We keep losing customers with big gardens because they don't want to bury a boundary wire. I'd like an RTK-guided robotic lawn mower for lawns up to 3,000 m², able to get round the whole lawn every two days in daylight. It should cut at least 300 mm wide, with the height set by motor anywhere from 25 to 90 mm. It has to climb 30 degree grass banks, see things in its way, and stop if it touches one anyway. Plan on 1.7 hours of mowing per charge at 100 W average, on an 18 V system.

Keep it within 850 mm long, 600 mm wide and 300 mm high, and under 16 kg so one person can carry it. Owners will hose it down, so IPX5. It must suit EN 50636-2-107, and the blades must stand still within 2 seconds of someone pressing stop or lifting the machine. It parks on the dock we already sell: two contacts 112 mm apart, 160 mm above the ground, giving 21 V at 5 A.

Volume is 30,000 a year and I want the build cost under 450 euros. We have the usual garden-machine set-up: assembly and test in house, and regular suppliers for castings, machined parts, sheet metal, tube, extrusions, plastics, rubber, springs, powder metal and electronics.

The designer's answer:

The bank decides the running gear, so I start there. I budget 14.1 kg, or 138 N. On 30 degrees gravity pulls back with 69 N and the ground carries 120 N. I expect about 47 N on each front wheel on the level and a centre of gravity about 125 mm up (estimates, to be weighed). With a 400 mm wheelbase, 69 × 125 / 400 = 22 N moves to the rear, which then carries about half.

**Three driven wheels**

Two driven front wheels and a castor would be the cheap layout. They would have to pull 69 N with about 60 N on them, a friction coefficient of nearly 1.2, which grass does not give. If all three wheels drive, the need falls to 69 / 120 = 0.58. So the single rear wheel gets a geared hub motor and also steers.

The front wheels are 220 mm across, each on a 5 N m gearmotor: 5 / 0.11 = 45 N apiece. The rear motor gives 2.4 / 0.048 = 50 N. Together that is 140 N, against 69 N plus perhaps 15 N of rolling drag. At 40 rpm the mower does 0.46 m/s.

Each front wheel needs some travel, to follow the ground and to report when the machine is lifted. A trailing arm is the obvious choice, but the full 5 N m of drive reaction would act about its pivot, while my spring holds the arm with only 68 N × 58 mm = 3.9 N m. In one direction of drive the wheel would drop to its stop and read as lifted. I turn the pivot shaft lengthwise instead, so drive torque has no lever on it. The arm droops 5.5 degrees, 11 mm at the tyre, and rises 2 degrees, 4 mm.

The steering spindle stands directly over the rear axle, so thrust does not turn it. Swivelling on the spot with 60 N, friction 0.8 and at most a 20 mm lever takes 1 N m. The motor's 1.55 N m through 28 and 52 teeth gives about 2.7 N m after losses, at 90 degrees a second. Two 20 × 32 × 7 bearings hold the spindle. At the hub motor's 3.8 N m peak, 79 N at the ground puts about 355 N on the lower one.

**Two discs that can float**

One disc for the required 300 mm has its blade tips at 150 mm. At 2,800 rpm they run at 44 m/s, and each blade carries about three times the energy of one on a smaller disc. I take two discs with tips at 89.5 mm, running at 26 m/s, each on a 60 W motor. Their axes lie 170 mm apart crosswise, so the swaths overlap by 9 mm and cut 349 mm. Side by side the blades would collide. Staggering the discs 77 mm lengthwise puts the axes 187 mm apart and leaves about 7 mm between the blade circles.

For the height I compare a vertical screw column with a parallelogram. The column holds the deck down as firmly as up, so a root would lift the mower. Two 162 mm arms keep the discs level, turn on plain pins and let the deck ride up. A worm gearmotor with a 14 to 70 tooth pair supports them from below only. A deck of about 2 kg needs 20 N × 0.162 m = 3.2 N m; the drive gives 7 and the worm holds without current. The arms cover cuts from 20 to 100 mm.

The blades are 0.6 mm hardened stainless 420 and swing on shoulder screws, so they fold back from a stone. The deck guard hangs 6 mm below them.

**A dry box under a wet shell**

Sealing the visible shell would mean sealing round the camera, dock contacts, stop key and antenna. I let the shell get wet and put the main electronics in a closed tub and lid, with a 2.5 mm silicone cord squeezed to 1.9 mm. The pack sits low, on a hatch underneath. It is 18 V and 15 Ah, 270 Wh.

The shell is ASA because it stands in the sun. Tub and lid are ABS, which is cheaper and enough in the shade. At 30,000 a year all three are injection moulded, which asks for even walls of about 3 mm, draft and rounded inside corners; the shell's mould needs five slides.

The cost aim also settles the loaded parts. Die-cast aluminium arms and deck bracket would still need their seats bored, and protection from wet grass besides. Glass-filled nylon needs the boring only. The swing arm is even about its middle plane, so one mould serves both sides. Fork and lift frame come from progressive dies; hubs and gears are sintered with their bores and teeth.

The bumper floats on two springs that yield between about 11 and 24 N, and linear Hall sensors read its magnets through the tub wall. A hit at full speed carries 0.5 × 14.1 × 0.46² = 1.49 J, far more than the springs absorb in 6 mm, so two rubber buffers take up to 4 mm more. That means some 350 N on average, which buffers and tub have yet to prove they can take.

The stop key has a magnet at each end, each holding its own Hall switch on. A press on either end, a lost magnet or a broken lead drops the motor relay without the controller. Lifting the nose drops the front arms; lifting the tail lets the steering spindle slide down 4 mm, away from its magnetic reader. Two nickel-plated brass fins, 112 mm apart, meet the dock.

I buy the motors, pack, stereo camera, vision computer and RTK receiver. The antenna lies under a dome at the highest point, with a clear view of the sky.

**Leads, building and service**

The rear motor's lead climbs through the spindle's 11 mm bore, which passes its 10 mm plug. A stop at 95 degrees each way keeps it from winding up. Cutter leads follow the upper lift arm with a loop. Leads pass the walls of tub and lid in split grommets, so they arrive with their plugs on.

The tub is built first: springs and front drives, steering and fork, then lift and deck as one unit. Boards follow, then lid, bumper and the dressed shell, and last the front wheels, discs and battery. The shell comes off with six screws, the battery with four.

**Against the brief**

- Size: met, 741 × 513 × 259 mm against 850 × 600 × 300. Mass: met on paper, 14.1 kg budgeted against 16; with perhaps 0.45 kg of brakes, asked for below, 14.6 kg. A machine has still to be weighed.
- Cutting width: met, 349 mm against 300. Height: met, 20 to 100 mm against 25 to 90. At the very top the deck can float only 3.5 mm before its bracket meets the tub's roof; at 90 mm it has 13.5 mm.
- Area: met on paper. 0.46 m/s × 0.349 m × 1.7 h is about 980 m²; less a fifth for overlap and turns, four charges cover the lawn with 5 % to spare. With about 2.5 hours to put back the 170 Wh of each, since the current tapers near full, that is about 17 hours over two days. Should it take a fifth charge, 21 hours or 10.5 a day still fit summer daylight.
- Run time: met on paper. Two rows of five cells would hold 180 Wh against the 170 needed, a margin of only 6 %, and fall short with age. So the pack has three rows: 18 V × 15 Ah = 270 Wh, which is enough until it has lost 37 %. The third row adds about 0.35 kg, some cost and 22 mm to the depth of the battery bay, which can only grow downward, to about 45 mm above the ground; whether it flattens the grass ahead of the discs must be checked.
- 30 degrees: met for motor force, 140 N against about 84; grip to be tested.
- RTK guidance: the receiver is fitted, but the source of its corrections, a base station or a network service, isn't in the model yet. It must be chosen before wire-free guidance can be tested.
- Seeing obstacles and stopping on touch: camera and bumper are provided, to be tested.
- Dock and 18 V: met. The fins are 112 mm apart and bare from about 148 to 167 mm above the ground, round the dock's 160. Five cells in series charge to 5 × 4.2 = 21 V; the charging diode leaves them just short of full.
- IPX5: to be tested. The tail is the weak stretch, with 162 mm between the last two lid screws.
- EN 50636-2-107 and the 2 second stop: to be tested. Braking is electrical.
- Cost: not costed; suppliers' prices must be added up against the 450 euros before release. ABS inside, moulded nylon structure, shared arms and sintered gears serve it; the third row of cells counts against it, and so will the brakes.

There are three other weaknesses, all still open. Standing switched off on a bank is missed: the model has no parking brake, so only gear drag holds the mower there. It could roll into someone, so before release all three drive motors need brakes that together hold 14.6 × 9.81 × 0.5 = 72 N without current; the front pair alone would slide. Still to be checked are the room for them, above all in the rear hub, the current that keeps them released, and the extra cores through the spindle. The front wheels have just 4 mm of upward travel; what a harder bump then puts through the stops into the tub has to be worked out. And rear thrust leans the spindle, so the lid has a bay in which the steering gear stays free; how the lean loads its teeth is still to be calculated.

design.py (build123d, millimetres) builds the pieces and their assembly, and ends with product, the parts list, where each made piece names the folder of its shop programs. Its other words: bodies: what moves as one, the first standing still; joins: how the copies of a body hold; joints: a tree, each at 0 in the pose drawn; stops: copies that meet at the end of a range; loops: pins that close a linkage; couples: gears, screws, belts and cables; rolls: how it runs on the floor; springs: their two ends; cables: drawn only; order: each copy with the way it comes from, and how far; show: about six seconds of the product at work; along: threaded on before the wire is fixed; yearly: how many are made in a year; spec: the ratings, loads, sizes and flows of such a product; drives: what moves each axis. Part 1 of 4:

FILE: design.py
"""X runs from the front axle to the tail; the left side is -y."""

import functools
import math

from build123d import *


ADD, CUT, KEEP = Mode.ADD, Mode.SUBTRACT, Mode.INTERSECT
SIDES = (-1, 1)
DRAFT = 1
PILOT_3, CLEAR_3, BOSS_3 = 2.3, 3.3, 6.4  # thread-forming screw 2.9
PILOT_4, CLEAR_4, BOSS_4 = 3.1, 4.4, 8.4  # thread-forming screw 3.9
INNER_R, OUTER_R = 0.5, 1.5  # radii where moulded walls meet, in walls
RIB_R, SMALL_R, SEAT_R = 1.2, 0.8, 0.6  # at the roots of ribs and webs; of low ribs; under a chamfered unit
GATE_FLAT = 0.5  # room for the stub of a gate on an edge that fits closely


def tan(degrees):
    return math.tan(math.radians(degrees))


def polar(r, degrees):
    return r * math.cos(math.radians(degrees)), r * math.sin(math.radians(degrees))


def both(half):
    """A symmetric outline from the corners (x, y) of its +y half."""
    return [*half, *((x, -y) for x, y in reversed(half) if y)]


def rect(x0, x1, y0, y1):
    return [(x0, y0), (x1, y0), (x1, y1), (x0, y1)]


# Shell
SKIN = 3
ROOF_Z, SKIRT_Z, SEAM_Z, NOSE_Z = 236, 57, 92, 114
# The creases of the rear body from the skirt up, each from the front to the middle of the tail
CREASES = [
    [(30, 257, 46), (130, 257, 46), (220, 257, 46), (300, 255, 46), (358, 239, 46), (408, 209, 46), (450, 165, 46), (478, 118, 46), (494, 68, 46), (502, 0, 46)],
    [(30, 254, 101), (130, 254, 101), (220, 254, 101), (300, 252, 101), (357, 236, 101), (406, 207, 101), (448, 163, 101), (475, 117, 101), (491, 67, 101), (499, 0, 101)],
    [(30, 223, 108), (130, 223, 108), (220, 223, 108), (296, 222, 108), (349, 214, 108), (395, 191, 108), (435, 153, 108), (461, 111, 108), (476, 64, 108), (483, 0, 108)],
    [(30, 221, 136), (130, 221, 136), (220, 221, 136), (296, 220, 136), (348, 212, 136), (394, 189, 134), (434, 152, 132), (460, 110, 132), (475, 64, 132), (482, 0, 132)],
    [(30, 207, 155), (130, 207, 155), (220, 207, 155), (294, 206, 155), (343, 197, 156), (391, 184, 146), (433, 151, 138), (459, 110, 138), (474, 64, 138), (481, 0, 138)],
    [(30, 185, 165), (130, 185, 165), (220, 185, 165), (292, 185, 165), (340, 183, 165), (388, 177, 154), (432, 150, 144), (458, 110, 144), (473, 64, 144), (480, 0, 144)],
    [(30, 183, 189), (130, 183, 189), (220, 183, 189), (292, 183, 189), (339, 181, 189), (386, 172, 194), (429, 146, 205), (455, 108, 213), (470, 63, 216), (477, 0, 217)],
    [(30, 172, 214), (130, 172, 224), (220, 171, 226), (290, 168, 226), (335, 162, 225), (378, 150, 224), (418, 129, 224), (444, 97, 225), (460, 58, 227), (467, 0, 228)],
    [(84, 104, 236), (150, 112, 236), (220, 114, 236), (284, 112, 236), (324, 108, 236), (362, 100, 236), (398, 86, 236), (422, 66, 236), (438, 38, 236), (444, 0, 236)],
]
HOLLOW_CREASES = {0: (2, 5), SKIN: (1, 7)}  # those that are inside corners of the outer and the inner face, and so are rounded
# Nose and wheel arches: the side profile (x, z) at each y
ARCHES = {
    0: [(-231, 96), (-220, 146), (-186, 212), (-112, 252), (-42, 262), (14, 260), (78, 244), (134, 204), (156, 150)],
    70: [(-222, 96), (-210, 146), (-178, 210), (-108, 250), (-41, 260), (14, 258), (77, 243), (133, 204), (155, 150)],
    125: [(-204, 96), (-191, 146), (-158, 204), (-98, 244), (-39, 256), (14, 255), (76, 241), (132, 203), (153, 150)],
    168: [(-181, 96), (-166, 148), (-131, 196), (-85, 230), (-37, 247), (13, 251), (73, 237), (128, 200), (147, 149)],
    188: [(-166, 96), (-151, 148), (-120, 192), (-79, 223), (-35, 241), (12, 246), (69, 230), (115, 191), (130, 145)],
    206: [(-149, 96), (-138, 147), (-112, 189), (-75, 218), (-34, 236), (11, 240), (64, 221), (100, 180), (110, 139)],
    222: [(-134, 96), (-128, 145), (-106, 184), (-73, 214), (-32, 231), (11, 234), (59, 213), (87, 171), (92, 134)],
}
# Bonnet: heights at each x, across the middle, the spine's two ridges, the valley and the rise to the arch
BONNET_Y = (0, 42, 57, 75, 92, 130, 160, 188, 232)
SPINE_SPREAD = {-245: -8, -195: -6, -145: -4, -95: 0, -45: 7, 5: 15, 55: 20, 105: 21, 165: 21}  # of the spine's outer edge
BONNET = {
    -245: (128, 127, 126.5, 125.5, 124, 120, 116, 112, 108),
    -195: (150, 149.5, 150, 148.5, 146, 141, 137, 133, 130),
    -145: (168, 167.5, 171.5, 170.5, 166, 161, 159, 162, 178),
    -95: (184, 183.5, 192, 191.5, 183, 180, 188, 208, 248),
    -45: (199, 198.5, 207.5, 207.5, 199, 203, 218, 238, 278),
    5: (211, 210.5, 218.5, 218.5, 211, 215, 230, 250, 286),
    55: (220, 219.5, 224, 224, 219, 221, 230, 243, 272),
    105: (222, 221.5, 223, 222, 220, 219.5, 221, 228, 246),
    165: (221, 220.5, 221, 220, 217, 214, 212, 212, 216),
}
ARCH_EDGE = [(-129, NOSE_Z), (-124, 141), (-111, 168), (-89, 195), (-61, 216), (-30, 227), (0, 230), (30, 225), (61, 211), (92, 188), (121, 161)]
SKIRT_FRONT = [(116, 154), (119, 136), (119, 76), (108, 66), (111, SKIRT_Z)]
SKIRT_REAR, SKIRT_ROUND = [(304, SKIRT_Z), (337, SEAM_Z)], 28
BAND_SEAMS, LEDGE_SEAMS = (0.268, 0.414), (0.24, 0.414)  # places along the skirt, as shares of its way round the tail
ARCH_Y = 178  # the wheel opening lies outside this
NOTCH_Y, NOTCH_Z = 72, 123  # over the middle of the bumper
LIGHT = [(73, 131), (80, 137), (120, 138), (155, 141), (173, 145), (185, 152), (194, 162), (200, 171), (202, 156), (203, 141), (194, 128), (181, 123), (130, 123), (80, 124)]
INSERT, INSERT_RIBS = [(-104, 94), (-86, 124), (-70, 130), (20, 132), (20, 114)], range(-94, 17, 8)
LENS_FACE, INSERT_FACE = 0.3, 0.6  # under the skin
LEDGE, LIGHT_SLOT, FIN_SEAT = 1.65, rect(82, 178, 126.5, 134.5), 5  # depth of the ledges under lenses and inserts; the lamp's slot; depth of a fin's pocket
FIN_Y, FIN_X0, FIN_X1, FIN_T = 56, -204, -162, 2
FIN_MID, FIN_SLOPE, FIN_Z = (FIN_X0 + FIN_X1) / 2, 23, 155.2  # the bonnet's slope and height at the middle of a fin
MOUTH = [(-78, 54), (-68, 65), (-26, 65)]
GRIP = [(52, 213), (84, 197), (86, 157), (70, 140)]  # (y, z) of the tail's recess
GRIP_BACK, GRIP_FRONT, GRIP_SCREW_Y, GRIP_SCREW_Z = 443, 463, 66, 187
RECESS_WALL, RECESS_PROUD = 2.4, 0.8  # its rim stands so far out of the tail
GRIP_SLOPE, FINGER_ROOM, FINGER_BACK = [(433, 166), (476, 132)], rect(-52, 52, 160, 210), 433  # the recess's sloping floor; its pocket behind the grip
WELLS = [[(209, 50), (277, 70)], [(287.5, 91), (339, 67.5)]]  # a dry one under the panel, and a drained one under the stop key
WELL_Z = 231
DOME_X, DOME_R, DOME_Z, LEAD_HOLE = 126, 71, 259, 12
DOME_SCREWS = [(DOME_X + x, y) for x, y in (polar(52, a) for a in (0, 120, 240))]
VISOR_SCREWS, VISOR_POST_Z = [(-6, -30), (-6, 30)], 226
PANEL_SCREWS = [(x, s * y) for x, y in ((221, 36), (273, 48)) for s in SIDES]
KEY_X, KEY_TRAVEL = 309, 4
KEY_POSTS, KEY_MAGNETS = ([(KEY_X, s * y) for s in SIDES] for y in (42, 58))
MAGNET, STOP_SWITCH, SWITCH_X, SWITCH_TOP = (8, 4), (4, 10, 12), KEY_X + 10.7, 225.4  # N42; the switches stand behind the key's magnets
RAIN_X, RAIN_PITCH, KEYPAD_LEAD_X = 418, 11, 240
TOWERS, TOWER_Z, TOWER_PILOTS = [(x, s * y) for x, y in ((78, 148), (360, 132)) for s in SIDES], 210, (12.5, 12.5, 16, 16)
NOSE_SCREWS = [(-131, s * 97) for s in SIDES]
TAIL_SCREWS = [(x, s * y) for x, y in ((369.5, 221), (446, 151.5), (487, 42)) for s in SIDES]
RIM_Z, FLANGE_T = 150, 3  # where tub and lid meet

# Front wheels; a wheel's own z points outward from the middle of its tyre
AXLE_Z, TRACK_Y, TYRE_W = 110, 210.5, 55
TYRE_R, TREAD_R, RIM_R, RING_R, COVER_R = 110, 101, 93.5, 95.5, 92
LUGS, LUG_ROWS = 16, ((-20.5, 0), (-10.5, 0.5), (0, 0), (10.5, 0.5), (20.5, 0))  # (place across, turn in pitches)
SPOKES, FACE_Z, POCKET_Z, CENTRE_Z, COVER_HUB = 5, TYRE_W / 2, 12.5, 16.5, 18.5
POCKET = [(19, 5), (60, 15.5), (84, 6.5)]  # (radius, half width) at the cover's face
FACET = [(23, 3), (56, 8.6), (79.5, 4.2)]
HUB_FACE, HUB_PCD, RIM_WALL = 3.5, 34, 2.6
RIM_SEAT, TYRE_BOND, TYRE_KEYS = [(RIM_R - 0.25, 1 - FACE_Z), (RIM_R + 0.3, FACE_Z - 2.5)], 0.03, 10  # the tyre is keyed and bonded
HOOKS, HOOK_R, HOOK_W, HOOK_T, HOOK_BARB = 4, 88.6, 12, 1.6, 0.8  # the cover's, pressed free from behind the wheel
WHEEL_TURN = {-1: -4, 1: 5}

# Bumper
BUMPER = [(-242, 0), (-239, 40), (-230, 79), (-211, 135), (-187, 188), (-165, 224)]  # the front, in plan
BUMPER_END = [(-150, 236), (-128, 238)]
BUMPER_BACK = [(-128, 200), (-150, 172), (-180, 79), (-184, 0)]
BUMPER_TOP, BUMPER_SEAM, BUMPER_WALL, BUMPER_TRAVEL = 112, 79, 2.5, 6
BUMPER_LOW = [(-260, 103), (-229, 98), (-170, 86), (-120, 83)]  # (x, z) of its lower edge
BUMPER_ROOF, BUMPER_SPAN = {"middle": NOTCH_Z - 1.5, "corner": BUMPER_TOP}, {"middle": (-BUMPER_SEAM, BUMPER_SEAM), "corner": (BUMPER_SEAM, 260)}
BUMPER_SCREWS = {"middle": [(-214, -48), (-214, 48)], "corner": [(-200, 104), (-166, 186)]}
CARRIER_Z, CARRIER_T, CARRIER_BOSS = 98, 3, (-214, 27, 89)  # the round boss under it: x, diameter, underside

# Visor and camera
VISOR_TIP, VISOR_Z, VISOR_WALL = -99, 237, 2.2
VISOR_RISE, BROW_RISE = 1, 1.4  # toward the dome; the brow clears the roof, so that the cheeks end on a land
CAMERA_X, CAMERA_Z, CAMERA_W, CAMERA_H, LENS_Y = -66, 216, 106, 31, 30
CAMERA_SCREWS, CAMERA_LUG = [(-57, 201), (0, 195.5), (57, 201)], CAMERA_X + 2.45

# Panel and stop key
FOAM, FOAM_GAP = 2, 1.35  # a gasket, free and squeezed
PANEL, PANEL_Z, PANEL_SEAL = [(199, 57), (283.5, 84)], ROOF_Z + FOAM_GAP, (0.2, 5.2)  # its gasket lies between these insets
PANEL_TOP = [(210, 40, 244.5), (283, 58, 249)]
FILM, FILM_T = both([(5, 37), (68, 52)]), 0.15
KEYS, KEYS_X, DISPLAY_X = [-27, -9, 9, 27], 236, 260
KEY_HOLE = 15  # the film bends into it, down to the switch
KEYPAD_Z, KEYPAD_SCREWS = 235.7, [(248, -38), (248, 38)]
STOP_KEY = [(289.5, 89), (337.5, 66)]
STOP_TOP, STOP_KNEE, STOP_LOW = 253, 242, WELL_Z + KEY_TRAVEL

# Tail guard
GUARD_RIBS, GUARD_INSET, GUARD_FOOT, GUARD_LOW = 11, 15, SKIRT_Z + 4, 36

# Tub and lid
WALL, TUB_DRAFT, TUB_FLANGE, FLANGE_W = 3.2, 0.7, 3.8, 10
RIM = both([(-135, 78), (24, 78), (100, 138), (308, 138), (428, 62)])  # the inside, at the rim
FLOOR_Z, SHELF_Z, BAY_Z, TAIL_Z, HUMP_Z = 128, 118, 50, 118, 195  # undersides
SHELF, BAY, TAIL_WELL = rect(-135, 27, -78, 78), rect(-65, 27, -78, 78), rect(336, 428, -50, 50)
HUMP = both([(44, 72), (112, 126), (297, 126)])  # room for the rising deck
EAR_Y = 164
EAR = [(-141, 76), (-141, 103), (-124, 134), (-102, EAR_Y), (44, EAR_Y), (44, 90), (24, 76)]  # over each swing arm
LID_TOP = [(-150, 158), (-75, 180), (-5, 180), (18, 202), (80, 219), (450, 219)]
LID_SCREWS = [(x, s * y) for x, y in ((-149.5, 40), (-72, 92.5), (48, 115.5), (150, 152.5), (270, 152.5), (335, 138), (425, 81)) for s in SIDES]
CORD, CORD_GROOVE, CORD_AT = 2.5, (3.3, 1.9), 5.4  # the lid's seal; groove's width and depth; its middle, outside the rim
POWER_HOLE, THIN_HOLE, VENT_HOLE, POWER_LEAD, THIN_LEAD = 18, 14, 8, 4, 3  # a hole passes the plug of its lead
DRIVE_GROMMET, CUTTER_GROMMET, LIFT_GROMMET = (84, 86), (76, 62), (182, 36)
TUB_GROMMETS = [*((x, s * y) for x, y in (DRIVE_GROMMET, CUTTER_GROMMET) for s in SIDES), LIFT_GROMMET]
LID_GROMMETS = [(-54, 0, 180), *((-42, s * y, 180) for y in (34, 56) for s in SIDES), (DOME_X, 0, 219), (KEYPAD_LEAD_X, 0, 219), (378, 0, 219)]
VENT = (372, 34)
BOARD, BOARD_Z, BOARD_T = (-127, 39, 70), 137, 1.6  # front, rear, half width
BOARD_SCREWS = [(x, s * y) for x, y in ((-120, 63), (-72, 63), (34, 63)) for s in SIDES]
VISION, VISION_Z = (240, -74, 84, 56), HUMP_Z + WALL + FOAM_GAP  # middle, length, width; underside of its flange
VISION_FLANGE, VISION_WINDOW = (rect(-x, x, -y, y) for x, y in ((55, 34), (41, 27)))  # its fins reach through the hump into the cutters' draught
WINDOW_RIB = (45, 30.5, 9)  # one on each long side keeps the roof flat on the gasket: half length, place beside the middle, depth
VISION_SCREWS = [(VISION[0] + a * 48, VISION[1] + b * 22) for a in SIDES for b in SIDES]
PACK, PACK_X, PACK_SCREWS = (74, 118, 74), -19, (-36, 36)
HATCH_SCREWS, HATCH_GAP = [(x, s * 69.5) for x in (-46, 8) for s in SIDES], 2
BUMPER_GUIDES, BUMPER_SPRING = [(-126, -52), (-126, 52), (-106, 0)], (-156, -128, 22, 106.2)  # spring: front, rear, y, z
BUMPER_MAGNETS, HALL = [(-116, s * 38) for s in SIDES], (16, 10, 4)
BUFFER, BUFFER_SIZE, BUFFER_GIVE = (-122, 112, 112), (16, 8), 4  # the rubber that ends the bumper's stroke: its foot on the tub, its size, its greatest squeeze

# Front suspension and drives. Each arm swings about a shaft along x, so that neither drive torque nor thrust moves it.
# An arm's own z points outward from that shaft
ARM_Y, SADDLES, SADDLE_PITCH, SADDLE_W, SHAFT_10, BUSH_FLANGE = 92, (-98, 40), 22, 9, 9.95, 1
ARM_ENDS = [x - s * (SADDLE_W / 2 + BUSH_FLANGE + 0.15) for x, s in zip(SADDLES, SIDES)]
ARM_TUBE, ARM_BOX, ARM_REACH, TONGUE, ARM_MAGNET = 17.6, 13, 70, 57, (-80, 50)  # half height and length of its box; its magnet's x, and how far inboard that lies
DROOP, BUMP, BUMP_Y = 5.5, 2, 152
MOTOR_D, MOTOR_L, MOTOR_Z, MOTOR_PCD, SHAFT_D, SHAFT_FLAT = 42, 74, 82, 36, 12, 4.8
MOTOR_CUP, BEARING_6901, SEAL_12, SEAT_GRIP = MOTOR_D + 2.3, (12, 24, 6), (12, 25, 7), 0.06
WHEEL_BEARINGS = (MOTOR_Z + 1, MOTOR_Z + 10.5)  # the first stands clear of the motor's face
SHAFT_SLIP = 11.97  # beyond the first bearing, so that the second slides on with no force through the gears
NOSE_END = WHEEL_BEARINGS[1] + BEARING_6901[2] + SEAL_12[2]
SPRING_X, SPRING_Y, SPRING_TOP, SPRING_D, SPRING_WIRE = -48, 150, 157, 16, 2
HUB_T, HUB_L, HUB_FLOOR, DISC_FLOOR = 6, 15, 3, 2  # a hub's floor is clamped to the end of its shaft

# Deck and lift. The deck is drawn with its arms level, at a cut of 45
ARM_L, ARM_HALF, ARM_BAR, ARM_EYE, WEB_FROM = 162, 19.7, 4, 6.5, 34
PIVOT_X, PIVOT_LOW, PIVOT_HIGH, PIN_D, PIN_HOLE, EYE_BUSH = 54, 112, 130, 5.97, 6, 8
LEVEL_CUT, CUTS, LIFT, FLOAT = 45, (20, 100), -4, 11  # the arms' slope as the mower stands; how far a bump can raise them
DISCS, DISC_R, BLADE_AT, BLADES = [(168, -85), (245, 85)], 76, 66, 3
BLADE, BLADE_HOLE = (35, 18, 0.6), 11.5
GUARD_R, GUARD_Z, SEAT_Z, POD_Z, POD_SCREW_R, MOTOR_GROOVE = 98, (39, 52, 60), 68.5, 118, 41.5, 1.15
CUTTER_D, CUTTER_L, CUTTER_PCD, DISC_TOP, DISC_PCD = 57, 42, 42, 57, 26
POD_SCREWS = [(x + dx, y + dy) for (x, y), a in zip(DISCS, (90, 270)) for dx, dy in (polar(POD_SCREW_R, a + 120 * k) for k in range(3))]
FRAME_T, FRAME_HALF, FRAME_X, FRAME_SCREWS = 2, 20, (47, 132), [(x, s * 9) for x in (58, 122) for s in SIDES]
CLINCH_HOLE = 5.4
CHEEK_OUT, PIVOT_CHEEK = 24, 26.2  # of the deck's bracket; middle of the tub's cheeks, which hold the upper pivot
LIFT_MODULE, LIFT_TEETH, LIFT_SHIFT, PINION_WAY = 1.5, (14, 70), 0.3, 46
SECTOR_Y, SECTOR_T, SECTOR_EDGE, SECTOR_FIRST, SECTOR_COUNT = 15.55, 6, 17, 20, 9
PINION_W, PINION_HUB, PINION_SHAFT = 8, (15, 6), 20  # width of the teeth; diameter and length of the hub; the motor's shaft
WORM_BOX, WORM_END, WORM_HOLES = (46, 32, 25), 14.5, [(x, s * 9) for x in (-25, 8) for s in SIDES]

# Steering and rear wheel
REAR_X, REAR_R, REAR_W, HUB_MOTOR_R = 400, 48, 40, 38
FORK_T, FORK_HALF, FORK_TOP, FORK_W, FORK_HOLE, AXLE_FLATS, AXLE_END = 3, 32, 112, 34, 18.2, 8, 48
LEAD_Y, LEAD_SCREWS, LEAD_SCREW_HOLE = -27, [(a * 9, -20) for a in SIDES], 4.5  # the hub motor's lead rises here in its guard
COUPLER, COUPLER_AT = (10, 50, 6), (210, -20, HUMP_Z + WALL)  # takes that lead's round plug, on the hump: diameter, length when mated, height of its axis
SPINDLE_D, SPINDLE_BORE, SPINDLE_FLAT, SPINDLE_TOP = 19.97, 11, 8.5, 192
TAIL_DROP = 4  # the spindle slides down so far when the tail is lifted, and takes the angle magnet away from its reader
BEARING_6804, SEAL_22, HOUSING_TOP = (20, 32, 7), (22, 35, 7), 174
STEER_TEETH, GEAR_T, STEER_MOTOR = (28, 52), 10, (28, 46, 22)  # module 1; motor: diameter, length, bolt circle
STEER_STOP, STOP_LUG = 95, (19.3, 22.3, 9, 82)  # an arc under the gear ends the turn, and so the lead's twist: its radii, depth and half angle
GEAR_BAY, BAY_WALL = (30, 192), 2.4  # the lid's bay, in which the gear stays free as the wheel's thrust leans the spindle: radius and top
ANGLE_MAGNET = (32, 42, 3)
STEER_X, STEER_LEAD_Z = -sum(STEER_TEETH) / 2, HOUSING_TOP - 36
HOUSING_SCREWS, READER_AT = [(x, s * y) for x, y in ((-28, 33), (16, 32)) for s in SIDES], (0, 36, 189)
HOUSING_PLAN, HOUSING_POST, SPIGOT_HOLE = rect(-60, 24.5, -43, 43), 7, 41

# Where the plugs stand on the main board
PLUGS = {"left cutter": (27, -40), "rear drive": (27, -20), "lift": (27, 0), "steering": (27, 20), "right cutter": (27, 40), "left drive": (6, -58), "right drive": (6, 58),
         "battery": (-56, -62.5), "thermistor": (-42, -63), "charge left": (-72, -46), "charge right": (-72, 46), "light left": (-75, -22), "light right": (-76, 30),
         "vision": (-26, -62), "rtk": (-26, -36), "stop left": (-26, -24), "keypad": (-26, -11), "rain": (-26, 14), "stop right": (-26, 33), "encoder": (-26, 62),
         "bumper left": (-104, -62), "bumper right": (-104, 62), "lift left": (-88, -62), "lift right": (-88, 62)}
PLUG_Z, XT60_PITCH = BOARD_Z + BOARD_T + 7, 7.2


def outline(corners, radius=0, z=0, inset=0):
    """A flat face at height z: the polygon with rounded corners, drawn in by inset."""
    p = [Vector(x, y, z) for x, y in corners]
    if sum(a.cross(b).Z for a, b in zip(p, p[1:] + p[:1])) < 0:
        p.reverse()
    arcs = []
    for a, b, c in zip(p[-1:] + p[:-1], p, p[1:] + p[:1]):
        u, v = (b - a).normalized(), (c - b).normalized()
        m, n = Vector(-u.Y, u.X), Vector(-v.Y, v.X)
        mitre, turn = (m + n) / (1 + m.dot(n)), math.copysign(1, u.cross(v).Z)
        if radius:
            r = max(radius - turn * inset, 0.4)
            centre = b + mitre * (inset + turn * r)
            arcs.append([centre - w.normalized() * turn * r for w in (m, mitre, n)])
        else:
            arcs.append([b + mitre * inset])
    edges = []
    for arc, following in zip(arcs, arcs[1:] + arcs[:1]):
        if radius:
            edges.append(Edge.make_three_point_arc(*arc))
        edges.append(Edge.make_line(arc[-1], following[0]))
    return Face(Wire(edges))


def ruled(*faces):
    return Solid.make_loft([f.outer_wire() for f in faces], ruled=True)


def block(corners, radius, z0, z1, inset=0, draft=DRAFT):
    """A drafted prism that narrows from z0 to z1."""
    return ruled(outline(corners, radius, z0, inset), outline(corners, radius, z1, inset + abs(z1 - z0) * tan(draft)))


def post(x, y, d, z0, z1, draft=0.7):
    """A drafted round boss or core pin, d across at z0."""
    plane, h = Plane((x, y, z0), x_dir=(1, 0, 0), z_dir=(0, 0, z1 - z0)), abs(z1 - z0)
    return Solid.make_cone(d / 2, d / 2 - h * tan(draft), h, plane) if draft else Solid.make_cylinder(d / 2, h, plane)


def rod(start, way, d, length, draft=0):
    return post(0, 0, d, 0, length, draft).moved(Location(Plane(start, z_dir=way)))


def pilot(x, y, d, z0, z1):
    """The cored hole of a thread-forming screw, open at z0."""
    return post(x, y, d + abs(z1 - z0) * tan(0.55), z0, z1, 0.55)


def seat(x, y, d, z0, z1):
    """The bore of a bush, bearing or seal, open at z0 with a lead-in."""
    lead = 1 if abs(z1 - z0) > 6 else 0.5
    return turned([(0, 0), (d / 2 + lead / 2, 0), (d / 2, lead), (d / 2, abs(z1 - z0)), (0, abs(z1 - z0))]).moved(Location(Plane((x, y, z0), x_dir=(1, 0, 0), z_dir=(0, 0, z1 - z0))))


def rib(a, b, thick, z0, z1, draft=0.6):
    side = Vector(a[1] - b[1], b[0] - a[0]).normalized() * thick / 2
    return block([(p[0] + s * side.X, p[1] + s * side.Y) for p, s in ((a, 1), (b, 1), (b, -1), (a, -1))], 0, z0, z1, draft=draft)


def gusset(root, z0, tip, z1):
    """A web that tapers from one flat outline to another."""
    return ruled(outline(root, 0, z0), outline(tip, 0, z1))


def across(profile, y0, y1, radius=0):
    """A side profile (x, z) drawn out along y."""
    return Solid.extrude(Plane.XZ.offset(-y0) * outline(profile, radius), (0, y1 - y0, 0))


def rounded_at(corners, k, radius):
    """A flat face with one corner rounded."""
    face = outline(corners)
    return face.fillet_2d(radius, [face.vertices().sort_by_distance(corners[k])[0]])


def level_edges(part, *heights):
    return ShapeList(e for e in part.edges() if any(all(abs((e @ at).Z - z) < 0.01 for at in (0, 0.5)) for z in heights))


def inside_corners(part, *heights):
    """The edges at which two faces meet in a sharp hollow; with heights, only the level ones there."""
    sides = {}
    for face in part.faces():
        for edge in level_edges(face, *heights) if heights else face.edges():
            sides.setdefault(edge, []).append(face.normal_at(edge @ 0.5))
    return ShapeList(edge for edge, normals in sides.items() if normals[0].cross(normals[-1]).dot(edge % 0.5) < -0.5)


def longer(edges, length):
    return edges.filter_by(lambda edge: edge.length > length)


def dished(solid, z, radius):
    """The solid with its level edges at that height rounded."""
    return solid.fillet(radius, level_edges(solid, z))


def turned(profile):
    """A profile (r, z) revolved about z."""
    return Solid.revolve(Plane.XZ * outline(profile), 360, Axis.Z)


def pair(solid):
    return [solid, solid.mirror(Plane.XZ)]


def spline(points):
    return Edge.make_spline([Vector(p) for p in points], parameters=[k / (len(points) - 1) for k in range(len(points))])


def lines(*points):
    return [Edge.make_line(a, b) for a, b in zip(points, points[1:])]


def drawn_in(points, depth):
    """A crease moved inward in plan; the points run clockwise as seen from above."""
    out = []
    for k, p in enumerate(points):
        along = Vector(points[min(k + 1, len(points) - 1)]) - Vector(points[max(k - 1, 0)])
        out.append(Vector(p) + Vector(along.Y, -along.X).normalized() * depth)
    return out


def round_tail(half):
    return [*half, *((x, -y, z) for x, y, z in reversed(half[:-1]))]


# The skin. Each body is given at a depth under the outer surface: 0 is the outside, SKIN the inside.

@functools.cache
def rear_body(depth):
    wires = []
    for crease in CREASES:
        points = [p - Vector(0, 0, depth) for p in drawn_in(round_tail(crease), depth)]
        brow = Vector(points[0].X - 34 * (crease is CREASES[-1]), 0, points[0].Z)
        wires.append(Wire([spline(points), spline([points[-1], brow, points[0]])]))
    with BuildPart() as body:
        add(Solid.make_loft(wires, ruled=True))
        if depth in HOLLOW_CREASES:
            fillet([body.edges().sort_by_distance(wires[k].edges().sort_by(SortBy.LENGTH)[-1] @ 0.5)[0] for k in HOLLOW_CREASES[depth]], INNER_R * SKIN)
        flare = [(100, 224.6), (146, 225.6), (168, 246), (196, 258), (196, 270), (100, 270)]
        add(pair(block(flare, 14, 69 - depth, 109 - depth, -depth, -1.5)), mode=CUT)  # the skirt turns in behind the wheel
        add(pair(block([(96, 236), (132, 251), (180, 259), (180, 275), (96, 275)], 8, 40, 80, -depth, -1.5)), mode=CUT)
    return body.part


@functools.cache
def arch_body(depth):
    wires = []
    for y in sorted({*ARCHES, *(-y for y in ARCHES)}):
        points = [Vector(x, 0, z) for x, z in ARCHES[abs(y)]]
        inward = [Vector(0, -1, 0).cross(points[max(k - 1, 0)] - points[min(k + 1, len(points) - 1)]).normalized() for k in range(len(points))]
        lean = lambda z: (z - 96) * tan(1.5) * (abs(y) / max(ARCHES)) ** 6
        side = abs(y) - depth * min(abs(y) / max(ARCHES), 1) ** 2 * (1 if abs(y) == max(ARCHES) else 0.7)
        points = [p + n * depth + Vector(0, math.copysign(side + 1.5 * (abs(y) == max(ARCHES)) - lean(p.Z + n.Z * depth) * (abs(y) == max(ARCHES)), y), 0) for p, n in zip(points, inward)]
        foot = Vector(points[-1].X - 10, points[0].Y, points[0].Z)
        wires.append(Wire([spline(points), *lines(points[-1], foot, points[0])]))
    return Solid.make_loft(wires)


@functools.cache
def over_bonnet(depth):
    """All that lies above the bonnet."""
    wires = []
    for x, heights in BONNET.items():
        right = [Vector(x, y + SPINE_SPREAD[x] * (y in BONNET_Y[3:5]), z - 1.2 * depth) for y, z in zip(BONNET_Y, heights)]
        left = [Vector(p.X, -p.Y, p.Z) for p in right]
        tops = [Vector(x, s * BONNET_Y[-1], 320) for s in (1, -1)]
        wires.append(Wire([Edge.make_spline(left[:3:-1]), *lines(*left[4:0:-1]), Edge.make_spline([left[1], right[0], right[1]]), *lines(*right[1:5]),
                           Edge.make_spline(right[4:]), *lines(right[-1], *tops, left[-1])]))
    return Solid.make_loft(wires)


@functools.cache
def skin(depth):
    with BuildPart() as body:
        add(arch_body(depth))
        add(over_bonnet(depth), mode=CUT)
        add(rear_body(depth))
        add([block(both(well), 4, WELL_Z - depth, 240, -depth, -2) for well in WELLS], mode=CUT)
        add([post(x, y, 17 - 2 * depth, 195, VISOR_POST_Z - depth, 2) for x, y in VISOR_SCREWS])
    return body.part


def wheel_opening():
    """Of the right wheel; it widens outward."""
    faces = []
    for y, spread in ((ARCH_Y, 0.995), (310, 1.02)):
        arch, down = ([Vector(x * spread, y, AXLE_Z + (z - AXLE_Z) * spread) for x, z in edge] for edge in (ARCH_EDGE, (*SKIRT_FRONT, (111, 50), (-129, 50))))
        faces.append(Face(Wire([Edge.make_spline(arch), *lines(arch[-1], *down, arch[0])])))
    return ruled(*faces)


@functools.cache
def under_shell():
    """All that lies below the shell's lower edge."""
    with BuildPart() as room:
        edge = rounded_at([(-300, 20), (-300, NOSE_Z), (20, NOSE_Z), (20, SKIRT_Z), *SKIRT_REAR, (560, SEAM_Z), (560, 20)], 5, SKIRT_ROUND)
        extrude(Plane.XZ * edge, 310, both=True)
        add(Solid.extrude(Plane.YZ.offset(-300) * outline([(-NOTCH_Y - 9, 111), (-NOTCH_Y + 5, NOTCH_Z), (NOTCH_Y - 5, NOTCH_Z), (NOTCH_Y + 9, 111)]), (130, 0, 0)))
    return room.part


def light_window(inset=0):
    """The bevelled opening of the right light strip, along x."""
    faces = []
    for x, grow in ((-300, 4.5), (-100, -1.0)):
        p = drawn_in([(y, z, 0) for y, z in (LIGHT[-1], *LIGHT, LIGHT[0])], inset - grow / 2)[1:-1]
        p = [Vector(x, q.X, q.Y) for q in p]
        faces.append(Face(Wire([Edge.make_spline(p[1:8]), Edge.make_spline(p[7:10]), Edge.make_spline(p[9:]), Edge.make_spline([p[-1], p[0], p[1]])])))
    return ruled(*faces)


def light_lens():
    """The strip's plan: its sharp upper tip is cut short by 2 mm"""
    return light_window(0.1).split(Plane.XY.offset(max(z for _, z in LIGHT) - 2.2), Keep.BOTTOM)


def light_slot(inset=0):
    return ruled(*(Plane.YZ.offset(x) * outline(LIGHT_SLOT, 3, 0, inset + draft) for x, draft in ((-230, -0.4), (-150, 0.4))))


@functools.cache
def light_opening():
    """The lens's rebate, and the slot through its ledge."""
    return light_window().cut(arch_body(LEDGE)).fuse(light_slot())


def insert_window(inset=0):
    return block(INSERT, 2.5, 226, 168, inset - 0.6)


@functools.cache
def insert_opening():
    """The insert's rebate, and the window inside its ledge."""
    return (insert_window() & over_bonnet(LEDGE)).fuse(insert_window(3))


def over_fin_seat(drop):
    """All that lies above a plane so far under the bonnet, round the right fin."""
    low = [(x, FIN_Z - drop + (x - FIN_MID) * tan(FIN_SLOPE)) for x in (FIN_X0 - 5, FIN_X1 + 5)]
    return across([*low, *((x, 190) for x, _ in reversed(low))], FIN_Y - 12, FIN_Y + 12)


def fin_window(inset=0):
    return block(rect(FIN_X0, FIN_X1, FIN_Y - 5.5, FIN_Y + 5.5), 4, 172, 134, inset - 0.3)


def fin_pocket():
    """The holder lies on its floor, and the fin's tail passes the slot."""
    return (fin_window() & over_fin_seat(FIN_SEAT)).fuse(block(rect(FIN_MID - 2, FIN_MID + 11, FIN_Y - 3, FIN_Y + 3), 1.5, 160, 140))


def skirt_seams():
    """V grooves down the skirt's band and across its ledge."""
    low, brink, back = (spline(round_tail(crease)) for crease in CREASES[:3])
    rise, grooves = Vector(0, 0, 1), []
    for at, band in [*((at, True) for at in BAND_SEAMS), *((at, False) for at in LEDGE_SEAMS)]:
        a, b, c = (crease.position_at(at, PositionMode.PARAMETER) for crease in (low, brink, back))
        along = brink.tangent_at(at, PositionMode.PARAMETER)
        start, end, out, deep = (b + (a - b) * 0.2, b + (b - a) * 0.03, rise.cross(along), 0.8) if band else (b + (b - c) * 0.1, b + (c - b) * 0.95, rise, 0.4)
        grooves += pair(Solid.extrude(Face(Wire.make_polygon([start - out * deep, start + out - along * 1.2, start + out + along * 1.2])), end - start))
    return grooves


def grip_outline(x, inset):
    return Plane.YZ.offset(x) * outline([*GRIP, *((-y, z) for y, z in reversed(GRIP))], 12, 0, inset)


def shell_bosses():
    bosses = [post(x, y, BOSS_4 + 0.4, 236, TOWER_Z) for x, y in TOWERS] + [post(x, y, BOSS_4 + 0.4, 178, RIM_Z + FLANGE_T) for x, y in NOSE_SCREWS]
    bosses += [post(x, y, BOSS_3 + 0.3, 108, SEAM_Z) for x, y in TAIL_SCREWS]
    bosses += [block(rect(GRIP_BACK - 3.2, GRIP_BACK + 0.6, s * GRIP_SCREW_Y - 11, s * GRIP_SCREW_Y + 11), 0, 236, GRIP_SCREW_Z - 9, draft=0.55) for s in SIDES]
    bosses += pair(block(rect(FIN_X0 - 2.4, FIN_X1 + 2.4, FIN_Y - 8, FIN_Y + 8), 6, 172, 134) & over_fin_seat(FIN_SEAT + 2.6))
    for y in (s * GRIP_SCREW_Y for s in SIDES):  # ribs that lead the grip's load into the roof
        bosses += [rib((GRIP_BACK - 10.5, y + a * 7), (GRIP_BACK - 2, y + a * 7), 2.8, 236, GRIP_SCREW_Z - 8, 0.55) for a in SIDES]
        bosses += [rib((GRIP_BACK - 1, y), (480, y), 2.4, 236, GRIP[1][1] + 3, 0.55)]
    return bosses


def shell_pilots():
    return ([pilot(x, y, PILOT_4, TOWER_Z, TOWER_Z + deep) for (x, y), deep in zip(TOWERS, TOWER_PILOTS)] + [pilot(x, y, PILOT_4, RIM_Z + FLANGE_T, RIM_Z + 16.2) for x, y in NOSE_SCREWS]
            + [pilot(x, y, PILOT_3, SEAM_Z, SEAM_Z + 8.5) for x, y in TAIL_SCREWS])


def shell_windows():
    """Openings that the top half of the mould forms."""
    holes = [post(x, y, CLEAR_3, 245, 220) for x, y in DOME_SCREWS + PANEL_SCREWS] + [post(x, y, CLEAR_3, VISOR_POST_Z + 1, 220) for x, y in VISOR_SCREWS] + [post(x, y, 7.2, 240, 224) for x, y in KEY_POSTS]
    holes += [post(x, y, 14, 240, 224) for x, y in KEY_MAGNETS]  # these drain the key's well too
    holes += [post(KEYPAD_LEAD_X, 0, THIN_HOLE, 240, 224, 0), block(rect(RAIN_X - 5, RAIN_X + 5, -10.5, 10.5), 4.5, 240, 228)]
    return holes + pair(insert_opening()) + pair(fin_pocket()) + [block(both(MOUTH), 4, 222, 178)]


def tail_window():
    pins = [rod((GRIP_BACK + 6, s * GRIP_SCREW_Y, GRIP_SCREW_Z), (-1, 0, 0), CLEAR_4 + 0.2, 11, 0.6) for s in SIDES]
    return ruled(grip_outline(560, -2.1), grip_outline(GRIP_BACK, 0.05)).fuse(*pins)


@functools.cache
def shell_room():
    with BuildPart() as room:
        add(skin(SKIN))
        add(shell_bosses(), mode=CUT)
    return room.part


def make_shell():
    with BuildPart() as shell:
        add(skin(0))
        add(shell_room(), mode=CUT)
        add([under_shell(), *pair(wheel_opening())], mode=CUT)
        add([*shell_pilots(), *shell_windows(), post(DOME_X, 0, LEAD_HOLE, 240, 228, 0)], mode=CUT)
        add([*pair(light_opening()), tail_window()], mode=CUT)
        add(skirt_seams(), mode=CUT)
    return shell.part


@functools.cache
def make_light_strip():
    with BuildPart() as lens:
        add(light_lens())
        add(arch_body(LEDGE), mode=CUT)
        with BuildPart():
            add(light_slot(0.1))
            add(arch_body(SKIN), mode=CUT)
        add(arch_body(LENS_FACE), mode=KEEP)
        split(bisect_by=Plane.XZ.offset(-lens.part.bounding_box().min.Y - GATE_FLAT), keep=Keep.BOTTOM)
    return lens.part


def make_light_strip_left():
    return make_light_strip().mirror(Plane.XZ)


@functools.cache
def make_nose_insert():
    with BuildPart() as insert:
        add(insert_window(0.1))
        add(over_bonnet(LEDGE), mode=KEEP)
        with BuildPart():
            add(insert_window(3.1))
            add(over_bonnet(2.6), mode=KEEP)
        add(over_bonnet(INSERT_FACE), mode=CUT)
        with BuildPart():  # fine ribs across it
            add([rib((x, 90), (x, 136), 3, 168, 226) for x in INSERT_RIBS])
            add(block(INSERT, 2.5, 168, 226, 1), mode=KEEP)
            add(over_bonnet(1.2), mode=KEEP)
            add(over_bonnet(0.2), mode=CUT)
        split(bisect_by=Plane.YZ.offset(insert.part.bounding_box().max.X - GATE_FLAT), keep=Keep.BOTTOM)
    return insert.part


def make_nose_insert_left():
    return make_nose_insert().mirror(Plane.XZ)


FIN = [(-16, -10), (-16, 4), (-9, 12), (-1, 11), (2, 4.5), (5, 4.5), (6.5, 8), (15, 8), (15, 3), (9, 0), (9, -19), (0, -19), (0, -3.5)]
FIN_HOLE, FIN_PLACE = (4.5, -14.5, 2.6), Pos(FIN_MID, FIN_T / 2, FIN_Z) * Rot(90, 0, 0)  # the lead's hole; where the fin stands in its holder


def make_fin_holder():
    with BuildPart() as holder:
        add(fin_window(0.1).moved(Pos(0, -FIN_Y)))
        add(over_fin_seat(FIN_SEAT).moved(Pos(0, -FIN_Y)), mode=KEEP)
        add([over_fin_seat(0).moved(Pos(0, -FIN_Y)), FIN_PLACE * make_charging_fin()], mode=CUT)
    return holder.part


@functools.cache
def make_charging_fin():
    with BuildPart() as fin:
        extrude(outline(FIN, 1), FIN_T, dir=(0, 0, 1))
        with Locations((*FIN_HOLE[:2], FIN_T)):
            Hole(FIN_HOLE[2] / 2)
    return fin.part


def visor_body(depth):
    foot = both([(VISOR_TIP - 6, 78), (0, 84), (92, 90)])
    brow = both([(VISOR_TIP - 6, 54), (0, 64), (92, 72)])
    top = both([(VISOR_TIP - 6, 49), (0, 57), (92, 63)])
    rise = lambda corners, z, slope=VISOR_RISE: Face(Wire.make_polygon([(x, y - math.copysign(depth * 1.1, y), z + (x - VISOR_TIP) * tan(slope)) for x, y in corners]))
    return ruled(rise(foot, 178), rise(brow, VISOR_Z - 4 - depth * 0.6, BROW_RISE), rise(top, VISOR_Z - depth))


def camera_window(grow=0):
    face = Plane.YZ.offset(CAMERA_X - 6) * outline(rect(-CAMERA_W / 2, CAMERA_W / 2, CAMERA_Z - CAMERA_H / 2, CAMERA_Z + CAMERA_H / 2), CAMERA_H / 2 - 0.5, 0, -grow)
    return Solid.extrude(face, (12, 0, 0))


def visor_front():
    """All that lies ahead of the visor's slanted edge."""
    return across([(VISOR_TIP, VISOR_Z + 2), (VISOR_TIP, VISOR_Z - VISOR_WALL), (-70, 196), (-70, 170), (-130, 170), (-130, VISOR_Z + 2)], -100, 100)


def visor_bulkhead():
    with BuildPart() as wall:
        add(block(rect(CAMERA_X - 0.4, CAMERA_X + 2.8, -90, 90), 0, 240, 191, draft=0.55))
        add([post(x, y, BOSS_3 + 0.3, 240, VISOR_POST_Z) for x, y in VISOR_SCREWS])
    return wall.part


def visor_floor():
    """The bonnet that the visor stands on, and the roof behind it."""
    with BuildPart() as floor:
        add(block(rect(-120, 100, -100, 100), 0, 172, 250, draft=0))
        add(over_bonnet(-0.25), mode=CUT)
        add(rear_body(-0.25))
        add(block(both(MOUTH), 4, 222, 178, 0.4), mode=CUT)
    return floor.part


def make_visor():
    with BuildPart() as room:
        add(visor_body(VISOR_WALL))
        fillet(room.edges().filter_by(lambda edge: abs((edge % 0.5).X) > 0.9).filter_by_position(Axis.Z, VISOR_POST_Z, 250), INNER_R * VISOR_WALL)
        add(visor_bulkhead(), mode=CUT)
    with BuildPart() as visor:
        add(visor_body(0))
        add(room.part, mode=CUT)
        add([visor_front(), post(DOME_X, 0, 2 * DOME_R + 0.6, 225, 250, 0.6), block(rect(-130, 100, -100, 100), 0, 170, 191.2, draft=0)], mode=CUT)
        add(visor_floor(), mode=CUT)
        fillet(longer(inside_corners(visor.part), 6).filter_by_position(Axis.X, CAMERA_X - 1, CAMERA_X + 3), INNER_R * VISOR_WALL)  # round the bulkhead
        add([camera_window(0.2), *(rod((CAMERA_X - 6, y, z), (1, 0, 0), 3.3, 12) for y, z in CAMERA_SCREWS)], mode=CUT)
        add([pilot(x, y, PILOT_3, VISOR_POST_Z, VISOR_POST_Z + 8.5) for x, y in VISOR_SCREWS], mode=CUT)
    return visor.part


def make_dome():
    wall, top = 2.2, DOME_Z - ROOF_Z
    with BuildPart() as dome:
        with BuildSketch(Plane.YZ):
            with BuildLine():
                Polyline((57, top - 6), (57.6, top - 6.8), (DOME_R - 0.3, top - 12.5), (DOME_R, 0), (DOME_R - wall, 0), (DOME_R - wall - 0.3, top - 14), (56.5, top - 8.4))
                ThreePointArc((56.5, top - 8.4), (28, top - wall - 1.5), (0, top - wall))
                Line((0, top - wall), (0, top))
                ThreePointArc((0, top), (28.5, top - 1.5), (57, top - 6))
            make_face()
        revolve(axis=Axis.Z)
        fillet(inside_corners(dome.part, top - 14), INNER_R * wall)
        add([post(x - DOME_X, y, BOSS_3, top - 6.6, 0) for x, y in DOME_SCREWS])
        add([pilot(x - DOME_X, y, PILOT_3, 0, 14.5) for x, y in DOME_SCREWS], mode=CUT)
    return dome.part


def panel_plane():
    (x0, _, z0), (x1, _, z1) = PANEL_TOP
    return Plane((x0, 0, z0), x_dir=(x1 - x0, 0, z1 - z0), z_dir=(z0 - z1, 0, x1 - x0))

def make_panel():
    (x0, y0, z0), (x1, y1, z1) = PANEL_TOP
    top = lambda depth: panel_plane() * outline(both([(0, y0), (math.hypot(x1 - x0, z1 - z0), y1)]), 5, -depth, depth * 0.9)
    with BuildPart() as panel:
        loft([outline(both(PANEL), 5, PANEL_Z), outline(both(PANEL), 5, ROOF_Z + 3.5, 0.15), top(0)], ruled=True)
        with BuildPart(mode=CUT) as room:
            loft([*(Pos(back, 0) * outline(both(PANEL), 5, PANEL_Z + z, inset) for z, inset, back in ((0, 2, 0), (0.3, 2.05, 0), (1, 2.5, 0.4))), top(2)], ruled=True)
            chamfer(room.faces().filter_by(panel_plane()).edges(), SMALL_R)
        under = lambda x: z0 + (x - x0) * (z1 - z0) / (x1 - x0) - 1.6
        add([post(x, y, BOSS_3, under(x), WELL_Z) for x, y in PANEL_SCREWS] + [post(x, y, BOSS_3, under(x), KEYPAD_Z + 1.6) for x, y in KEYPAD_SCREWS])
        add([pilot(x, y, PILOT_3, WELL_Z, under(x) - 0.6) for x, y in PANEL_SCREWS] + [pilot(x, y, PILOT_3, KEYPAD_Z + 1.6, KEYPAD_Z + 9) for x, y in KEYPAD_SCREWS], mode=CUT)
        add([post(KEYS_X, y, KEY_HOLE, 252, 242) for y in KEYS] + [block(rect(DISPLAY_X - 7, DISPLAY_X + 7, -26, 26), 2, 252, 243)], mode=CUT)  # under the film
    return panel.part


def panel_seal():
    """The outer and the inner corners of the panel's gasket."""
    return [[(v.X, v.Y) for v in (edge @ 0 for edge in outline(both(PANEL), 0, 0, inset).outer_wire().order_edges())] for inset in PANEL_SEAL]


def make_panel_gasket():
    outer, inner = panel_seal()
    with BuildPart() as gasket:
        with BuildSketch():
            add(outline(outer, 5))
            add(outline(inner, 3), mode=CUT)
        extrude(amount=FOAM)
    return gasket.part


def make_panel_film():
    with BuildPart() as film:
        extrude(outline(FILM, 5), FILM_T, dir=(0, 0, 1))
    return film.part


# At rest each magnet's middle stands 2.2 above its switch's element, which gets 10 mT. The field passes zero and turns round as the key goes down,
# so the switch opens after 1.7 mm, and also if a magnet or a lead is lost. A press on either end takes that end's magnet down 3.3 mm
KEY_STEM = LID_TOP[-1][1] + KEY_TRAVEL + 1


def stop_key_body(depth):
    return ruled(outline(both(STOP_KEY), 5, STOP_LOW, depth), outline(both(STOP_KEY), 5, STOP_KNEE - depth / 2, depth + 0.3),
                 outline(both([(291.5, 72), (329, 57)]), 5, 250 - depth, depth * 0.7), outline(both([(294, 56), (324, 48)]), 5, STOP_TOP - depth, depth * 0.3))


def make_stop_key():
    tip, (magnet, thick) = WELL_Z - SKIN, MAGNET
    stems = [post(x, y, magnet + 3.8, STOP_TOP, KEY_STEM, 0.55) for x, y in KEY_MAGNETS]
    with BuildPart() as key:
        add(stop_key_body(0))
        with BuildPart(mode=CUT) as room:
            add(stop_key_body(2))
            chamfer(level_edges(room.part, STOP_KNEE - 1, STOP_TOP - 2), SMALL_R)
            add(stems, mode=CUT)
        add([stem.split(Plane.XY.offset(STOP_LOW), Keep.BOTTOM) for stem in stems] + [post(x, y, 6.9, STOP_TOP - 1, tip, 0.55) for x, y in KEY_POSTS])
        add([pilot(x, y, PILOT_3, tip, STOP_TOP - 2) for x, y in KEY_POSTS], mode=CUT)
        add([post(x, y, magnet + 0.1, KEY_STEM, KEY_STEM + thick, 0) + post(x, y, magnet - 0.8, KEY_STEM, STOP_TOP - 4) for x, y in KEY_MAGNETS], mode=CUT)
    return key.part


def make_rain_sensor():
    with BuildPart() as sensor:
        add(block(rect(-8, 8, -14, 14), 7.5, 0, 2, draft=8))
        add(block(rect(-5, 5, -10.5, 10.5), 4.5, 0, -SKIN, 0.15))
        add(block(rect(-5, 5, -11, 11), 4.5, 2, 1, draft=20), mode=CUT)  # the dish, where drops bridge the electrodes
        add([post(0, s * RAIN_PITCH / 2, 3.2, 3, -3, 0) for s in SIDES], mode=CUT)
    return sensor.part


def grip_curve(depth):
    """All that lies behind the tail wall, its front moved rearward by depth."""
    arc = [Vector(x + depth, y, 100) for x, y in ((463.3, -110), (477.1, -64), (484, 0), (477.1, 64), (463.3, 110))]
    back = [Vector(x, y, 100) for x, y in ((456, 130), (540, 130), (540, -130), (456, -130))]
    return Solid.extrude(Face(Wire([spline(arc), *lines(arc[-1], *back, arc[0])])), (-9, 0, 150))


def recess_body(depth=0):
    pocket = lambda x, inset: Plane.YZ.offset(x + depth) * outline(FINGER_ROOM, 10, 0, inset + depth)
    with BuildPart() as body:
        loft([grip_outline(490, 1.2 * depth - 0.65), grip_outline(GRIP_BACK + depth, 1.2 * depth + 0.25)], ruled=True)
        add(across([*((x, z + 1.3 * depth) for x, z in GRIP_SLOPE), *((x, 120) for x, _ in reversed(GRIP_SLOPE))], -100, 100), mode=CUT)
        loft([pocket(GRIP_BACK, 0), pocket(FINGER_BACK, 0.2)], ruled=True)
    return body.part


def make_grip_recess():
    with BuildPart() as recess:
        add(recess_body())
        add(recess_body(RECESS_WALL), mode=CUT)
        add(grip_curve(RECESS_PROUD), mode=CUT)
        fillet(inside_corners(recess.part), INNER_R * RECESS_WALL)
        add([rod((GRIP_BACK - 1, s * GRIP_SCREW_Y, GRIP_SCREW_Z), (1, 0, 0), CLEAR_4, 5) for s in SIDES], mode=CUT)
    return recess.part


def make_grip():
    shape, foot = [(48, 207), (76, 193), (76, 176)], GRIP_BACK + RECESS_WALL
    face = lambda x, inset: Plane.YZ.offset(x) * outline([*shape, *((-y, z) for y, z in reversed(shape))], 7, 0, inset)
    fin = lambda x, y, top: ruled(*(Plane.YZ.offset(at) * outline(rect(y - half, y + half, 178.2 - grow, top + grow)) for at, half, grow in ((x, 0.7, 0), (485, 1.1, 0.4))))
    with BuildPart() as grip:
        loft([face(GRIP_FRONT, 0), face(485, 1.4)], ruled=True)
        add(grip_curve(-0.5), mode=CUT)
        with BuildPart(mode=CUT):
            loft([face(GRIP_FRONT, 2.6), face(485, 4)], ruled=True)
            add(grip_curve(-3.1), mode=CUT)
        with BuildPart():  # a post on a wide fin at each end, and ribs across the bar
            add(pair(rod((485, GRIP_SCREW_Y, GRIP_SCREW_Z), (-1, 0, 0), BOSS_4 + 0.6, 485 - foot, 0.6)) + pair(fin(foot, GRIP_SCREW_Y, 195.8)))
            add([fin(GRIP_FRONT + 0.5, y, 204.8) for y in range(-44, 45, 22)])
            add(grip_curve(-2), mode=CUT)
        fillet(longer(inside_corners(grip.part), 8), SMALL_R)
        add([rod((foot, s * GRIP_SCREW_Y, GRIP_SCREW_Z), (1, 0, 0), PILOT_4 + 0.2, 22, 0.55) for s in SIDES], mode=CUT)
    return grip.part


def skirt_line(inset, z):
    """The skirt's outline at height z, drawn in."""
    share = (z - CREASES[0][0][2]) / (CREASES[1][0][2] - CREASES[0][0][2])
    return drawn_in([Vector(a) + (Vector(b) - Vector(a)) * share for a, b in zip(round_tail(CREASES[0]), round_tail(CREASES[1]))], inset)


def skirt_body(top, bottom, z0, z1):
    wires = [Wire([spline(p), *lines(p[-1], p[0])]) for p in (skirt_line(top, z0), skirt_line(bottom, z1))]
    return Solid.make_loft(wires, ruled=True)


def guard_room():
    """All that lies inside and ahead of the tail guard."""
    return [skirt_body(GUARD_INSET + 2.4, GUARD_INSET + 5.2, SEAM_Z + 1, SKIRT_Z - 1), across([(0, 20), (0, 120), (349, 120), (349, SEAM_Z - 0.2), (318, 72), (314, 20)], -300, 300)]


def make_tail_guard():
    top, flange = SEAM_Z, SEAM_Z - 2.5
    edge = spline(skirt_line(0, 75))
    with BuildPart() as guard:
        add(skirt_body(GUARD_INSET, GUARD_INSET + 2.8, flange + 1, GUARD_FOOT))
        ribs = []
        for k in range(GUARD_RIBS):
            at = edge.param_at_point(edge.distance_to_with_closest_points(Vector(366, 235, 75))[1]) + k * 17.8 / edge.length
            spot, along = edge.position_at(at), edge.tangent_at(at)
            inward = Vector(along.Y, -along.X)
            ribs += pair(rib(tuple(spot + inward * 1.6)[:2], tuple(spot + inward * (GUARD_INSET + 4))[:2], 2.8, flange + 1, SKIRT_Z))
        add(ribs)
        fillet(longer(inside_corners(guard.part), 20), RIB_R)
        with BuildPart():  # the plain middle plate
            add(skirt_body(0.4, 4.1, flange + 1, GUARD_LOW))
            add(skirt_body(4.2, 6, flange + 2, GUARD_LOW - 1), mode=CUT)
            add(Solid.extrude(Plane.YZ.offset(450) * outline([(-96, 93), (-78, 78), (-52, 30), (52, 30), (78, 78), (96, 93)]), (60, 0, 0)), mode=KEEP)
        add(block(rect(0, 520, -270, 270), 0, flange, top, draft=0))
        fillet(inside_corners(guard.part, flange), RIB_R - 0.1)
        add(skirt_body(0.2, 2.2, top, GUARD_LOW - 1), mode=KEEP)
        add(guard_room(), mode=CUT)
        add([post(x, y, CLEAR_3, top + 1, flange - 1, 0) for x, y in TAIL_SCREWS], mode=CUT)
    return guard.part


def bumper_plan(inset, z, back=0):
    front = drawn_in([(x, y, z) for x, y in [*((x, -y) for x, y in BUMPER[:0:-1]), *BUMPER]], inset)
    rest = [Vector(x + dx, y + dy, z) for (x, y), (dx, dy) in zip(BUMPER_END + BUMPER_BACK[:-1], ((inset / 3, -inset), (-back, -inset), (-back, 0), (-back, 0), (-back, 0)))]
    return Face(Wire([spline(front), *lines(front[-1], *rest, *(Vector(p.X, -p.Y, z) for p in rest[::-1]), front[0])]))


def under_bumper():
    return across([*BUMPER_LOW, (-90, 83), (-90, 40), (-280, 40), (-280, 103)], -280, 280)


def bumper_body(part, depth):
    with BuildPart() as body:
        loft([bumper_plan(depth * 0.85, 78 - depth, -depth), bumper_plan(depth * 1.25 + 0.8, BUMPER_TOP - 5 - depth / 2, 2 - depth),
              bumper_plan(depth * 0.6 + 6, BUMPER_TOP - depth, 2.4 - depth)], ruled=True)  # the inner face and the open back lean, where the mould's halves shut
        if part == "middle":
            with BuildPart():
                loft([bumper_plan(depth + 2.5, BUMPER_TOP - 8, 3 + depth), bumper_plan(depth + 5.5, BUMPER_TOP + 3 - depth / 2, 3.5 + depth),
                      bumper_plan(depth * 0.6 + 13, BUMPER_ROOF[part] - depth, 4 + depth)], ruled=True)
                cheek = [(NOTCH_Y + 9 - depth * 1.4, 106), (NOTCH_Y - 10.2 - depth * 1.4, NOTCH_Z)]
                add(Solid.extrude(Plane.YZ.offset(-260) * outline([*cheek, *((-y, z) for y, z in cheek[::-1])]), (90, 0, 0)), mode=KEEP)
    return body.part


def bumper_span(part):
    return block(rect(-260, -110, *BUMPER_SPAN[part]), 0, 70, 130, draft=0.6)


def bumper_section(part):
    foot, roof = CARRIER_Z + CARRIER_T, BUMPER_ROOF[part]
    with BuildPart() as section:
        add(bumper_body(part, 0))
        add(bumper_span(part), mode=KEEP)
        add([bumper_body(part, BUMPER_WALL), under_bumper()], mode=CUT)
        add([post(x, y, BOSS_3 + 0.2, roof - 1, foot) for x, y in BUMPER_SCREWS[part]])
        add([pilot(x, y, PILOT_3, foot, roof - BUMPER_WALL) for x, y in BUMPER_SCREWS[part]], mode=CUT)
    return section.part


def make_bumper_middle():
    return bumper_section("middle")


@functools.cache
def make_bumper_corner():
    return bumper_section("corner")


def make_bumper_corner_left():
    return make_bumper_corner().mirror(Plane.XZ)


def tyre_keys():
    key = block(rect(RIM_R - 1, RIM_R + 1.7, -1.3, 1.3), 0, FACE_Z - 2.5, 6 - FACE_Z, draft=0.6)
    return [Rot(0, 0, (k + 0.5) * 360 / TYRE_KEYS) * key for k in range(TYRE_KEYS)]


def make_tyre():
    half, seat = TYRE_W / 2, [(r + TYRE_BOND, z) for r, z in RIM_SEAT]
    with BuildPart() as tyre:
        with BuildSketch(Plane.XZ):
            with BuildLine():
                Polyline((TREAD_R - 1, -half + 2), (TREAD_R - 2.5, -half), (RIM_R + 0.7, -half), *seat, (RING_R, half - 2.5), (RING_R, half), (TREAD_R - 2.5, half), (TREAD_R - 1, half - 2))
                ThreePointArc((TREAD_R - 1, half - 2), (TREAD_R + 1, 0), (TREAD_R - 1, -half + 2))
            make_face()
        revolve(axis=Axis.Z)
        lugs = []
        for z, turn in LUG_ROWS:
            lug = Plane.YZ * block(rect(-5.1, 5.1, z - 4.8, z + 4.8), 0, TREAD_R - 3, TYRE_R, draft=12)
            lugs += [Rot(0, 0, (k + turn) * 360 / LUGS) * lug for k in range(LUGS)]
        add(lugs)
        add(tyre_keys(), mode=CUT)
    return tyre.part


def kite(shape, z, inset=0):
    return outline(both(shape), 0, z, inset)


def spoked(solid):
    return [Rot(0, 0, k * 360 / SPOKES) * solid for k in range(SPOKES)]


RIM_WEB = POCKET_Z - 5.4  # inner face of the rim's web


def hooked(solid):
    return [Rot(0, 0, k * 360 / HOOKS) * solid for k in range(HOOKS)]
